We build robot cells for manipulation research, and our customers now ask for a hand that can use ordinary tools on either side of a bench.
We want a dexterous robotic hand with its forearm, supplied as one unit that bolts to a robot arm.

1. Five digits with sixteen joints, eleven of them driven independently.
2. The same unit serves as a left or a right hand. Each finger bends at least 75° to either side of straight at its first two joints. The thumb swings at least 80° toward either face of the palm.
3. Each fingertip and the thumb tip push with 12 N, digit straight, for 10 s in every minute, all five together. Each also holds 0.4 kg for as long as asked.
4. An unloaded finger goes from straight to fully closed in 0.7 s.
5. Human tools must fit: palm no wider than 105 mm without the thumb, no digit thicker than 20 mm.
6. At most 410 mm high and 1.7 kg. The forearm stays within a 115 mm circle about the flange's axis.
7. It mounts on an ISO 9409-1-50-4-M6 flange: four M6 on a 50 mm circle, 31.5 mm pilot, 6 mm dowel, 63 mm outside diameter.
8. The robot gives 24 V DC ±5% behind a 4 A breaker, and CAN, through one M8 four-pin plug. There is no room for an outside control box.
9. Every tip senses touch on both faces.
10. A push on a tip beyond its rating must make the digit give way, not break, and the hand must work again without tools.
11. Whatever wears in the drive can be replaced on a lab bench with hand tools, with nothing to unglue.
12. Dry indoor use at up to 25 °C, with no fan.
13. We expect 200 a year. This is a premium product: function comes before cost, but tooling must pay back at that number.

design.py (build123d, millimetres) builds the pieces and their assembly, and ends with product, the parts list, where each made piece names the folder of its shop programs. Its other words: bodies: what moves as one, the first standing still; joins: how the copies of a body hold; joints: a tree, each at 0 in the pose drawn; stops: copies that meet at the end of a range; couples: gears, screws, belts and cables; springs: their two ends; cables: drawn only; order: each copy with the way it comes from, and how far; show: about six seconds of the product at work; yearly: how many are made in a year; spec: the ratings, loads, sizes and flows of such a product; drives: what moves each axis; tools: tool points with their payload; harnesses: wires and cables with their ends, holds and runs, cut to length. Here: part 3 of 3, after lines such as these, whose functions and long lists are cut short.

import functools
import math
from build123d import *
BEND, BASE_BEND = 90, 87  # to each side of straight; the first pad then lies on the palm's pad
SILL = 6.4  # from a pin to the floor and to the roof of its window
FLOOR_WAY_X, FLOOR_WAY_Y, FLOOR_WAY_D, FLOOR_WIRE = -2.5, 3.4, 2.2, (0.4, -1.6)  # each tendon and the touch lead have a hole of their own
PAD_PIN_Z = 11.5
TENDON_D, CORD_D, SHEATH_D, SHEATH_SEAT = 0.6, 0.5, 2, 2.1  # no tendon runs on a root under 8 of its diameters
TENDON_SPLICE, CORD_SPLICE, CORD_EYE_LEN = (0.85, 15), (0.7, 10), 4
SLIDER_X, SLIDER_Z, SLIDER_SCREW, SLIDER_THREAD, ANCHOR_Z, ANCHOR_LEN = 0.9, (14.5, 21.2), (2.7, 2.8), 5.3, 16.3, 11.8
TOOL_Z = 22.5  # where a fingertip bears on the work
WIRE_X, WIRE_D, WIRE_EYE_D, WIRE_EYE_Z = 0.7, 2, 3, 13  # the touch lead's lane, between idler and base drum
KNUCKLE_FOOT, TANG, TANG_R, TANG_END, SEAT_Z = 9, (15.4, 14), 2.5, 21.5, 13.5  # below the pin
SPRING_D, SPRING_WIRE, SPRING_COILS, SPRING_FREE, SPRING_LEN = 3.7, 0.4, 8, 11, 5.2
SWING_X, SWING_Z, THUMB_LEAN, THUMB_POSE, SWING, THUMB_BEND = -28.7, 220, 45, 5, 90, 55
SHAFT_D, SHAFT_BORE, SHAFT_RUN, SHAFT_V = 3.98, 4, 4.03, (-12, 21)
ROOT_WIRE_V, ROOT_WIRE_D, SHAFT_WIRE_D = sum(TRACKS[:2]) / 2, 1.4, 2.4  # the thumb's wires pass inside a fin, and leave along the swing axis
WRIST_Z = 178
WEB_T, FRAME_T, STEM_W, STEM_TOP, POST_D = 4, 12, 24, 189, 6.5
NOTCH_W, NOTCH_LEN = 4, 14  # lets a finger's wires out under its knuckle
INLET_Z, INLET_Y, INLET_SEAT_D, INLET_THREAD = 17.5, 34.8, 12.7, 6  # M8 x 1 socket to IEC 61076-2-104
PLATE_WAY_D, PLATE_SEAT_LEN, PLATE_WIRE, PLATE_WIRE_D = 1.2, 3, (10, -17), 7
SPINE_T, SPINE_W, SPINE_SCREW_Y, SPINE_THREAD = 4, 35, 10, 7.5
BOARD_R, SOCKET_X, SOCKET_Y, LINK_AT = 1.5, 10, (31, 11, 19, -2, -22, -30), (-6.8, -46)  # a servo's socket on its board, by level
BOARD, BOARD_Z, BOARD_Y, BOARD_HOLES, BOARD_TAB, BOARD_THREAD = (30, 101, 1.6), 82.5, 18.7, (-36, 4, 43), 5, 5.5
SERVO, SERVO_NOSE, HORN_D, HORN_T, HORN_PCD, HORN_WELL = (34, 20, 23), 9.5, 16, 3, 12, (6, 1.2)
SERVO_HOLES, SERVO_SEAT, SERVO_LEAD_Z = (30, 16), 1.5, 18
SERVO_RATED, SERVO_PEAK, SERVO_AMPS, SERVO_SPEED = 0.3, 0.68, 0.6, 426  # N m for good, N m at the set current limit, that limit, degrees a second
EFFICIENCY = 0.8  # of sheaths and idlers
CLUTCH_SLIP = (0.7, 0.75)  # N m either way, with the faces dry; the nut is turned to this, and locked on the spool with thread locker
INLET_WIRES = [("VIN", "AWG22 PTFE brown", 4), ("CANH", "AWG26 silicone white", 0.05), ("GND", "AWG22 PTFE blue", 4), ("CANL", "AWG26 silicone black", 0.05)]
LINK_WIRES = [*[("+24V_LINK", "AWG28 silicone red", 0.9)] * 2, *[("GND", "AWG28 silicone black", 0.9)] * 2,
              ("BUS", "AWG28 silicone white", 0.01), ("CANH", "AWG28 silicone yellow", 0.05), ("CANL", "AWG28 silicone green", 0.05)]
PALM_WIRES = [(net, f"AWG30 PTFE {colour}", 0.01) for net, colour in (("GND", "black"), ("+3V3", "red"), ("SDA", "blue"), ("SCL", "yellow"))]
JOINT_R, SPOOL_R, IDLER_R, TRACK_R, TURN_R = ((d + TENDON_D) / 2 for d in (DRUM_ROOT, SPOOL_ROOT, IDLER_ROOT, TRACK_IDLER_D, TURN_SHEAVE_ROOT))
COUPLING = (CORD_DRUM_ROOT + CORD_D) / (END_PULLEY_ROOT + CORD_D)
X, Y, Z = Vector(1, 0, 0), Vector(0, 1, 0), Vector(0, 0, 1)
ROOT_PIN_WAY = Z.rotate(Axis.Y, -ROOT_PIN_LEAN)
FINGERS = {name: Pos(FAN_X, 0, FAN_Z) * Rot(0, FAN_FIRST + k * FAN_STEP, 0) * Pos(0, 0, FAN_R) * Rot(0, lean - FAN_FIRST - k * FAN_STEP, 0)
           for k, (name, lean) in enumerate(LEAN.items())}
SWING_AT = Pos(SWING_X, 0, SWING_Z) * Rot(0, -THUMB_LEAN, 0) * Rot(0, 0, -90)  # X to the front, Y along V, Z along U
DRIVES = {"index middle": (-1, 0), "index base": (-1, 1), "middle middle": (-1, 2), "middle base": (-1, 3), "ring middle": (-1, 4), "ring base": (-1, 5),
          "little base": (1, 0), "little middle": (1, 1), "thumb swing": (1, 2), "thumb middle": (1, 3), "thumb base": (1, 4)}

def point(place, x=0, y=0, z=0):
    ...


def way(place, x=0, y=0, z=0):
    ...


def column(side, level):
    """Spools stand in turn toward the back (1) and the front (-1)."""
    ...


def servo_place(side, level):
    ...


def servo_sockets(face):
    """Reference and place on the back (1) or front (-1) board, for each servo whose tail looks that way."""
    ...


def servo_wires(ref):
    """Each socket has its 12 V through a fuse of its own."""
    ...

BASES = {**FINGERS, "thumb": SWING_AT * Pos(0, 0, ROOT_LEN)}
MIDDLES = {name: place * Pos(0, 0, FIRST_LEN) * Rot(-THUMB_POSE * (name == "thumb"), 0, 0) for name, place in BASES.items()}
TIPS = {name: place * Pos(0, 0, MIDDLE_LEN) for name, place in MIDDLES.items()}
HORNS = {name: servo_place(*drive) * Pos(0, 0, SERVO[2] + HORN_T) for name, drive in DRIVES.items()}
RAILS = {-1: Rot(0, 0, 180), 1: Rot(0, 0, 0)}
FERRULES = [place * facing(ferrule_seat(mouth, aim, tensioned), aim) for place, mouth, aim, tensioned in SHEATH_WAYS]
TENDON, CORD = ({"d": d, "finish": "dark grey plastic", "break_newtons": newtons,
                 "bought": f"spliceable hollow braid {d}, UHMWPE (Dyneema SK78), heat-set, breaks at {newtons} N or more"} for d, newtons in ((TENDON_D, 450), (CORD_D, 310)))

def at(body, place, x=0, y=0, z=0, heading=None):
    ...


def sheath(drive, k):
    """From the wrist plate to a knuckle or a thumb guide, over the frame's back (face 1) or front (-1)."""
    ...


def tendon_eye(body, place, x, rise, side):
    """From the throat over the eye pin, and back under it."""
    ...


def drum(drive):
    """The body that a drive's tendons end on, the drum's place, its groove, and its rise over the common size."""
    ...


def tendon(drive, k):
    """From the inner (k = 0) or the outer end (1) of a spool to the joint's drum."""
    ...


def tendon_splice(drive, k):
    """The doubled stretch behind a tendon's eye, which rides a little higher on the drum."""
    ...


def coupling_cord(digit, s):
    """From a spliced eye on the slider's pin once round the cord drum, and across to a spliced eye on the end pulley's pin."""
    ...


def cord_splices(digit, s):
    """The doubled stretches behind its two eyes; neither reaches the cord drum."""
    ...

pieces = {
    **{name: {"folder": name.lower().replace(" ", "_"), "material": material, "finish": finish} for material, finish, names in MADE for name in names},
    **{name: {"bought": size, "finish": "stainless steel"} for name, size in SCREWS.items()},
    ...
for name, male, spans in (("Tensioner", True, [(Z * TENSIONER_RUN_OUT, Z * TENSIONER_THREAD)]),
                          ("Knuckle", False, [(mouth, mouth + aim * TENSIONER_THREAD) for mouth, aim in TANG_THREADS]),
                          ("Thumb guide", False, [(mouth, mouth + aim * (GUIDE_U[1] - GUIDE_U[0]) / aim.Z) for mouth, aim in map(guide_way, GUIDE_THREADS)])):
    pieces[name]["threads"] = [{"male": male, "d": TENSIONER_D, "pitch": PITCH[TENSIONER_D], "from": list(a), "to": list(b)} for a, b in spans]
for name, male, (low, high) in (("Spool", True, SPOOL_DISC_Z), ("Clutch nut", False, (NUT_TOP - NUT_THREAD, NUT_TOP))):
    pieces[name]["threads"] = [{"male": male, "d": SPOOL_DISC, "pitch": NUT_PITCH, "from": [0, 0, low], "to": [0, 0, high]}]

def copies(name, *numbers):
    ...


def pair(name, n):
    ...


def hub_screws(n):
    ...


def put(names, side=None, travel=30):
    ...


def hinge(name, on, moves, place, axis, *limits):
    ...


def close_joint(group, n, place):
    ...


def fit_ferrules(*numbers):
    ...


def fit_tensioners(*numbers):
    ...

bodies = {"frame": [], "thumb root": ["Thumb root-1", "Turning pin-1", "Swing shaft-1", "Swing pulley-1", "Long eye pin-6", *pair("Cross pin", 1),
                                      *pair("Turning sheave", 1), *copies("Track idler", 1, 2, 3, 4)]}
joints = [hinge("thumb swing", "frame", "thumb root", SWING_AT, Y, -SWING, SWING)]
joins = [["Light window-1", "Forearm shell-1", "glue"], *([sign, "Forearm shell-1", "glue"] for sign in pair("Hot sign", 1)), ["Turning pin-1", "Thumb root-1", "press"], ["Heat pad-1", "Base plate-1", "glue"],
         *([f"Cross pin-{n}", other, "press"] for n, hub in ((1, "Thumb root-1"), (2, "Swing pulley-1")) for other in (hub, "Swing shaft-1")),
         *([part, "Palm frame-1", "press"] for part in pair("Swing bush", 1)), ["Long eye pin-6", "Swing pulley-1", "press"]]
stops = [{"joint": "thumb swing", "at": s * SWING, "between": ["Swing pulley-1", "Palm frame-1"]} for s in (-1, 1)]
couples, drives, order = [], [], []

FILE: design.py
for n, digit in enumerate(BASES, 1):
    base, middle, tip = BASES[digit], MIDDLES[digit], TIPS[digit]
    parent, pose = ("thumb root", THUMB_POSE) if digit == "thumb" else ("frame", 0)
    first, second, core, across = f"First link-{n}", f"Middle link-{n}", f"Tip core-{n}", way(base, x=1)
    pressed = {first: {f"Joint bush-{n}": -1, f"Long bush-{n}": 1, f"Long eye pin-{n}": 1},  # by the side that they come from
               second: {f"Joint bush-{n + 5}": -1, f"Long bush-{n + 10}": 1, f"Eye pin-{n}": -1},
               core: {f"Long bush-{n + 5}": -1, f"Joint bush-{n + 10}": 1}}
    press_in = {link: [put(part, across * s, 10) for part, s in parts.items()] for link, parts in pressed.items()}
    bodies[parent] += [f"Joint pin-{n}", f"Idler-{n}"]
    bodies[f"{digit} first"] = [first, *pressed[first], f"First pad-{n}", f"Cord slider-{n}", f"Anchor pin-{n}", f"Cord screw-{n}", f"Cord drum-{n}", f"Joint pin-{n + 5}"]
    bodies[f"{digit} second"] = [second, *pressed[second], f"Middle pad-{n}", f"Pad pin-{n}", f"Joint pin-{n + 10}"]
    bodies[f"{digit} tip"] = [core, *pressed[core], f"Tip skin-{n}", *pair("Touch strip", n), f"End pulley-{n}", f"Pulley pin-{n}"]
    bend, out_of_slot = (THUMB_BEND, {"after": {"thumb swing": SWING}}) if digit == "thumb" else (BASE_BEND, {})
    joints += [hinge(f"{digit} base", parent, f"{digit} first", base, X, -bend, bend) | out_of_slot,
               hinge(f"{digit} middle", f"{digit} first", f"{digit} second", middle, X, pose - BEND, pose + BEND) | out_of_slot,
               hinge(f"{digit} end", f"{digit} second", f"{digit} tip", tip, X, (pose - BEND) * COUPLING, (pose + BEND) * COUPLING)]
    stops += [{"joint": f"{digit} middle", "at": pose + s * BEND, "between": [f"Middle pad-{n}", f"First pad-{n}"]} for s in (-1, 1)]
    couples.append({"follows": f"{digit} end", "drive": f"{digit} middle", "ratio": COUPLING, "cable": True})
    forks = ("Thumb root-1" if digit == "thumb" else f"Knuckle-{n}", first, second)
    joins += [*([part, link, "press"] for link, parts in pressed.items() for part in parts), *([f"Joint pin-{n + 5 * k}", fork, "press"] for k, fork in enumerate(forks)),
              [f"Anchor pin-{n}", f"Cord slider-{n}", "press"], [f"Pad pin-{n}", second, "press"],
              [f"Pulley pin-{n}", core, "press"], [f"Long bush-{n + 5}", f"End pulley-{n}", "press"],
              [f"First pad-{n}", first, "overmould"], [f"Middle pad-{n}", second, "overmould"],
              *([part, core, "glue"] for part in (*pair("Touch strip", n), f"Tip skin-{n}"))]
    order += [
        {"group": f"{digit} slider", "steps": [put(f"Cord slider-{n}"), put(f"Anchor pin-{n}", -across)]},
        {"group": f"{digit} pulley", "steps": [put(f"End pulley-{n}"), put(f"Pulley pin-{n}", way(tip, z=1), 10)]},
        {"group": f"{digit} second", "steps": [put(second), put(f"Pad pin-{n}", across), {"put": [f"Middle pad-{n}"], "in_place": "poured"},
                                               *press_in[second], put(f"Cord drum-{n}", way(middle, z=-1))]},
        {"group": f"{digit} tip", "steps": [put(core), put(f"@{digit} pulley", way(tip, z=-1), 20), *press_in[core],
                                            put(pair("Touch strip", n), way(tip, z=1)), put(f"Tip skin-{n}", way(tip, z=1))]},
        {"group": f"{digit} links", "steps": [put(first), {"put": [f"First pad-{n}"], "in_place": "poured"}, *press_in[first],
                                              put(f"@{digit} slider", way(base, z=1)), put(f"Cord screw-{n}", way(base, z=1), 40),
                                              *close_joint(f"@{digit} second", n + 5, middle), *close_joint(f"@{digit} tip", n + 10, tip), put(f"Idler-{n}", way(base, z=-1))]}]
    if digit in FINGERS:
        stops += [{"joint": f"{digit} base", "at": s * BASE_BEND, "between": [f"First pad-{n}", pad]} for s, pad in ((1, "Front pad-1"), (-1, "Back pad-1"))]
        order.append({"group": digit, "steps": [put(forks[0]), *fit_tensioners(2 * n - 1, 2 * n), *close_joint(f"@{digit} links", n, base),
                                                *fit_ferrules(*range(4 * n - 3, 4 * n + 1))]})

# A spool also turns for each joint that its tendons pass, by that idler's radius over its own, which the controller adds.
# An encoder knows its spool's angle but not its turn, so the hand homes at power-up and after tensioning: one joint at a time runs at 0.1 A
# to both its stops, and straight is halfway. The thumb's base homes on the wall of its slot. The controller allows for stretch by the current.
# The encoder is on the horn's side of the clutch, so a digit also homes after a push over its drives' peak, or when a joint finds a stop out of place.
# A clutch slips only above its drive's peak, so horn and spool are listed as one body
for n, name in enumerate(DRIVES, 1):
    digit, joint = name.split()
    bodies[f"{name} spool"] = [*(f"{part}-{n}" for part in ("Servo horn", "Spool", "Clutch hub", "Clutch nut", "Clutch spring")), *hub_screws(n)]
    joints.append(hinge(f"{name} spool", "frame", f"{name} spool", HORNS[name], Z))
    joins.append([f"Clutch nut-{n}", f"Spool-{n}", "glue"])  # the thread locker: nut and spool slip on the hub as one
    sense, ratio = DRIVES[name][0] * (-1 if name == "thumb middle" else 1), (JOINT_R + drum(name)[3]) / SPOOL_R
    couples.append({"follows": f"{name} spool", "drive": name, "ratio": sense * ratio, "cable": True})
    passes = f"{digit} base" if joint == "middle" else "thumb swing" if name == "thumb base" else None
    drives.append({"joint": name, "by": [f"Servo case-{n}", f"Servo horn-{n}"], "rated": round(SERVO_RATED * EFFICIENCY * ratio, 2),
                   "peak": round(SERVO_PEAK * EFFICIENCY * ratio, 2), "speed": round(SERVO_SPEED / ratio), "brake": False, **({"with": passes} if passes else {}),
                   "clutch": {"between": [f"Clutch hub-{n}", f"Clutch nut-{n}"], "spool_slips_at": CLUTCH_SLIP}})

U, V = way(SWING_AT, z=1), way(SWING_AT, y=1)
order += [
    {"group": "thumb root", "steps": [put("Thumb root-1"), put(pair("Turning sheave", 1), -U), put("Turning pin-1", V, 12)]},
    {"group": "swing pulley", "steps": [put("Swing pulley-1"), put("Long eye pin-6", -V, 10)]},
    {"group": "front guide", "steps": [put("Thumb guide-1"), *fit_tensioners(12), *fit_ferrules(20, 21, 22)]},
    {"group": "back guide", "steps": [put("Thumb guide-2"), *fit_tensioners(9, 10, 11), *fit_ferrules(17, 18, 19)]},
    {"group": "hand", "steps": [  # the thumb's links go on after the swing shaft, and their lead is then drawn through it
        put("Palm frame-1"), put("Swing bush-1", V, 6), put("Swing bush-2", -V, 6),
        put("@thumb root", U, 50), put(copies("Track idler", 1, 2, 3, 4), -Y), put("@swing pulley", -Y),
        put("Swing shaft-1", -V, 40), put("Cross pin-1", way(SWING_AT, *ROOT_PIN_WAY), 15), put("Cross pin-2", Y), *close_joint("@thumb links", 5, BASES["thumb"]),
        *(put(f"@{name}", way(place, z=1)) for name, place in FINGERS.items()), put(copies("Knuckle screw", *range(1, 9)), -Y),
        put("@front guide", -Y), put("@back guide", Y), put(pair("Guide screw", 1), -Y), put(pair("Guide nut", 1), Y),
        put("Palm board-1", -Y), put(pair("Board screw", 4), -Y)]},
    {"group": "shell", "steps": [put("Forearm shell-1"), put("Light window-1", -Y), put("Hot sign-1", -Y), put("Hot sign-2", Y)]},
    {"group": "base", "steps": [put("Base plate-1"), put("Heat pad-1", Z)]},
    put("Wrist plate-1"), put("Spine-1", -Z), put(pair("Frame screw", 1), Z), put("Cuff-1", Z),
    put("@hand", Z, 50), *({"put": [f"Stem screw-{n}"], "path": [[0, 0, -45], [side * 50, 0, 0]]} for n, side in enumerate((-1, 1), 1))]
for n, (name, (side, level)) in enumerate(DRIVES.items(), 1):
    nose_screw, tail_screw = pair("Servo screw", n)  # the first is captive under the clutch nut's rim, which its key passes; the clutch is set on the bench
    order += [{"group": f"{name} hub", "steps": [put(f"Clutch nut-{n}"), put(f"Clutch hub-{n}", X * side)]},
              {"group": f"{name} drive", "steps": [put([f"Servo case-{n}", f"Servo horn-{n}"]), put(nose_screw, X * side), put(f"@{name} hub", X * side),
                                                   put(hub_screws(n), X * side), put(f"Clutch spring-{n}", X * side), put(f"Spool-{n}", X * side)]},
              put(f"@{name} drive", X * side, 50) if level > 1 else {"put": [f"@{name} drive"], "path": [[side * SPINE_T, 0, 0], [0, 0, -40], [side * 50, 0, 0]]},
              put(tail_screw, X * side)]
for k, side in enumerate(RAILS, 1):  # the servos' screws are tightened once the rail has lined them up
    rail, bushes = f"Spool rail-{k}", [f"Rail bush-{n}" for n, drive in enumerate(DRIVES.values(), 1) if drive[0] == side]
    joins += [[part, rail, "press"] for part in bushes]
    order += [{"group": f"rail {k}", "steps": [put(rail), put(bushes, X * side)]}, put(f"@rail {k}", X * side), put(f"Rail screw-{k}", X * side)]
order += [  # the eyes of cords and tendons go on their pins as a digit is built; sheaths and tendons are strung now, with the rails on; no step names them
    put(pair("Frame screw", 2), -Z),
    put("Control board-1", -Y), put(copies("Board screw", 1, 2, 3), -Y), put("Power board-1", Y), put(copies("Board screw", 4, 5, 6), Y),
    put("Front palm-1", -Y), put("Front pad-1", -Y), put("Back palm-1", Y), put("Back pad-1", Y), put(copies("Palm screw", 1, 2, 3), Y),
    put("Dark ring-1", -Z, 150), put("@shell", -Z, 150), put("Side screw-1", -X), put("Side screw-2", X), put("Inlet-1", Y),
    put("@base", -Z), put(pair("Base screw", 1), -Y), put(pair("Base screw", 2), Y)]  # on a robot, the base is bolted to the flange first
joins += [["Front pad-1", "Front palm-1", "glue"], ["Back pad-1", "Back palm-1", "glue"]]


def grasp(side, base, middle, swing, thumb):
    """A left-hand grasp on the front face (side 1), or a right-hand one on the back (-1)."""
    return {**{f"{name} base": side * base for name in FINGERS}, **{f"{name} middle": side * middle for name in FINGERS},
            "thumb swing": side * swing, "thumb base": -thumb, "thumb middle": -thumb}


# Wiring

def lead(copy, spot, out, row):
    return {"on": copy, "by": "lead", "at": list(spot), "out": list(out), "row": list(row)}


def dab(copy, place, x, y, z, **when):
    """Silicone adhesive that holds a lead."""
    return {"by": "glue", "on": copy, "at": list(point(place, x, y, z)), "along": list(way(place, z=1)), **when}


def socket(board, ref):
    return {"board": f"{board} board-1", "ref": ref}


def run(start, via, end, cover="twisted"):
    return {"via": [start, *(list(p) if isinstance(p, (tuple, Vector)) else p for p in via), end], "cover": cover}


def harness(name, after, start, runs, end, wires, holds=None):
    return {"name": name, "after": after, "ends": {"a": start, "b": end}, "holds": holds or {}, "runs": runs,
            "wires": [[net, f"a.{k}", f"b.{k}", size, amps] for k, (net, size, amps) in enumerate(wires, 1)]}


def servo_lead(n, name):
    side, level = DRIVES[name]
    face, tail = -column(side, level), point(servo_place(side, level), SERVO_NOSE - SERVO[0], 0, SERVO_LEAD_Z)
    ref, _, y = servo_sockets(face)[name]
    via = [round(abs(BOARD_Z + y - tail.Z)) + 8, (side * 21.5, face * 20.5, (tail.Z + BOARD_Z + y) / 2)]
    return harness(f"{name} lead", "Board screw-6", lead(f"Servo case-{n}", tail, face * Y, X), [run("a", via, "b")],
                   socket("Power" if face > 0 else "Control", ref), servo_wires(ref))


def touch_lead(n, digit):
    """Both strips of a tip share one pair of wires: the sign of the drives' torque tells which face is pressed.
    The pair passes the two coupled joints on opposite sides of their pins, so that one gives what the other takes."""
    base, middle, tip = BASES[digit], MIDDLES[digit], TIPS[digit]
    front, back = ({**lead(strip, point(tip, WIRE_X, face * 4, WIRE_EYE_Z + 0.7), way(tip, y=-face), way(tip, x=1)), "by": "solder", "pitch": 1, "after": strip}
                   for strip, face in zip(pair("Touch strip", n), (-1, 1)))
    via = [TOUCH_LEADS[digit], point(tip, WIRE_X, 0, 9), point(tip, WIRE_X, 2.3), point(middle, 1.2, 2, 17), point(middle, 1.2, -2, PAD_PIN_Z), point(middle, 1.2, -2.5),
           point(base, 1.5, -3, 25), point(base, 0.1, -2, ANCHOR_Z), point(base, *FLOOR_WIRE, SILL + 3), point(base, WIRE_X, -2.6)]
    if digit == "thumb":
        holds = {"root": dab("Thumb root-1", SWING_AT, 0, ROOT_WIRE_V, 9, after="Cross pin-2")}
        round_yoke = [(0, ROOT_WIRE_V, 3), (0, -6, 0), (0, SHAFT_V[0], 0), (0, -14.5, -6), (5, -14, -21), (10, 1, -22)]
        via += ["root", TOUCH_TAILS[digit][0], *(point(SWING_AT, *p) for p in round_yoke), *TOUCH_TAILS[digit][1:]]
    else:
        holds = {"web": dab("Palm frame-1", base, 0, -WEB_T / 2 - 0.8, -SEAT_Z - NOTCH_LEN - 3)}
        via += [point(base, WIRE_X, 0, -8), point(base, WIRE_X, 0, -15), point(base, 0, 0, -23), "web", *TOUCH_TAILS[digit]]
    wires = [("+3V3", "AWG32 flex black", 0.001), (digit.upper(), "AWG32 flex grey", 0.001)]
    whole = harness(f"{digit} touch", "Board screw-8", front, [run("a", via, "b"), run("c", [STRIP_LINK], "a")],
                    {**socket("Palm", f"J{1 + n}"), "fitted_in_place": True, "keyed": "label"}, wires, holds)
    whole["ends"]["c"] = back
    whole["wires"] += [[net, f"c.{k}", f"a.{k}", size, amps] for k, (net, size, amps) in enumerate(wires, 1)]
    return whole


# A touch lead is bedded in the tip core's eye with the skin's adhesive, and threaded as the joints are closed; "after" is the step at which it is plugged in
STRIP_LINK, TOUCH_LEADS = 6.5, {**dict.fromkeys(FINGERS, 114), "thumb": 92}
TOUCH_TAILS = {"index": (50, (-19, -4, 242), (2, -4, 244)), "middle": (31, (6, -4, 246)), "ring": (29, (22, -4, 249)), "little": (9,), "thumb": (90, (-4, -9, 221))}
STEM_TIE = {"tie": "Palm frame-1", "at": [STEM_W / 2 + 1, -4, WRIST_Z + 1], "along": list(Z)}
harnesses = [
    *(servo_lead(n, name) for n, name in enumerate(DRIVES, 1)),
    *(touch_lead(n, digit) for n, digit in enumerate(BASES, 1)),
    harness("palm lead", "Board screw-6", socket("Control", "J3"), [run("a", [56, (PLATE_WIRE[0], -19, 139), (*PLATE_WIRE, 146), "stem", 42, (24, -6, 204)], "b", "sleeve")],
            socket("Palm", "J1"), PALM_WIRES, {"stem": STEM_TIE}),
    harness("link", "Board screw-6", socket("Power", "J2"), [run("a", [61, (LINK_AT[0], 12, 12.5), (LINK_AT[0], -14, 12.5)], "b")], socket("Control", "J2"), LINK_WIRES),
    harness("inlet lead", "Inlet-1", lead("Inlet-1", (0, INLET_Y - INLET_THREAD, INLET_Z), -Y, X), [run("a", [62, (8, 19, 17), (26, 11, 17), (30, 12, 24)], "b")],
            {**socket("Power", "J1"), "fitted_in_place": True}, INLET_WIRES)]

product = {
    "name": "Two-way tendon hand with forearm",
    "yearly": 200,
    "pieces": pieces, "bodies": bodies, "joins": joins, "joints": joints, "stops": stops, "couples": couples, "drives": drives, "order": order,
    "tools": [{"on": f"Tip core-{n}", "at": list(point(place, z=TOOL_Z)), "payload_kg": 0.4} for n, place in enumerate(TIPS.values(), 1)],
    "springs": [{"copy": f"Slack spring-{n}", "from": at("frame", place, z=-SPRING_LEN), "to": at("frame", place)} for n, place in enumerate(FERRULES, 1)],
    # Rails: 24 V +-5% from the host's 4 A breaker, through the inlet and a MOSFET against reversal; the host's emergency stop cuts it.
    # It takes 0.6 A with all drives holding rated torque, 1.7 A with all running at it, and 3.8 A at most for the seconds of a full grip.
    # A 3 A fuse feeds the power board's converter (12 V, 3.6 A at most), and a 2 A fuse the link to the control board's (12 V, 3 A at most).
    # 3.3 V 0.05 A comes from a regulator on the control board, whose tab lies on vias to the ground plane.
    # The hand is one end of the CAN line and has its 120 ohm; the transceiver's bus pins bear a reversed or miswired supply.
    # Each servo has its own driver, current loop and encoder, and one fused three-wire lead: five to the control board, six to the power board.
    # Each servo's current limit is set to 0.6 A, which gives 12 N at a straight fingertip. There are no brakes and no fan.
    # Heat: the servos' cases are pasted to the spine. With all eleven holding rated torque the hand loses 14 W, the shell runs 27 K over the room
    # and the cases 38 K. The controller keeps each servo to 0.265 A RMS (a full grip for 10 s in 50), and eases it from 65 C at its case.
    # Each tip's touch strips have two wires to the palm board's converter, which the palm lead joins to the control board.
    "harnesses": harnesses,
    "cables": [*({**TENDON, "through": tendon(name, k)} for name in DRIVES for k in (0, 1)),
               *({"d": SHEATH_D, "finish": "steel", "through": sheath(name, k)} for name in DRIVES for k in (0, 1)),
               *({**CORD, "through": coupling_cord(digit, s)} for digit in BASES for s in (-1, 1)),
               *({**TENDON, "through": tendon_eye(*drum(name), s)} for name in DRIVES for s in (-1, 1)),
               *({**TENDON, "d": TENDON_SPLICE[0], "through": tendon_splice(name, k)} for name in DRIVES for k in (0, 1)),
               *({**CORD, "d": CORD_SPLICE[0], "through": splice} for digit in BASES for s in (-1, 1) for splice in cord_splices(digit, s))],
    "show": [{"move": grasp(1, 45, 55, 80, 12), "seconds": 1.3}, {"move": grasp(0, 0, 0, 0, 0), "seconds": 0.9},
             {"move": grasp(-1, 45, 55, 80, 12), "seconds": 1.3}, {"move": grasp(0, 0, 0, 0, 0), "seconds": 0.9},
             {"move": {"index base": 55, "index middle": 45, "thumb swing": 65, "thumb base": -5, "thumb middle": -20}, "seconds": 1},
             {"move": grasp(0, 0, 0, 0, 0), "seconds": 0.8}],
    "spec": {"grams": 1300,
             "size": [None, None, 369], "volts": 24, "mates": [["Base plate-1", "PCD 50"]],
             "loads": [{"on": f"Tip core-{n}", "newtons": 12, "way": list(way(place, y=1)), "at": list(point(place, z=TOOL_Z))}
                       for n, place in enumerate(TIPS.values(), 1)]},
}
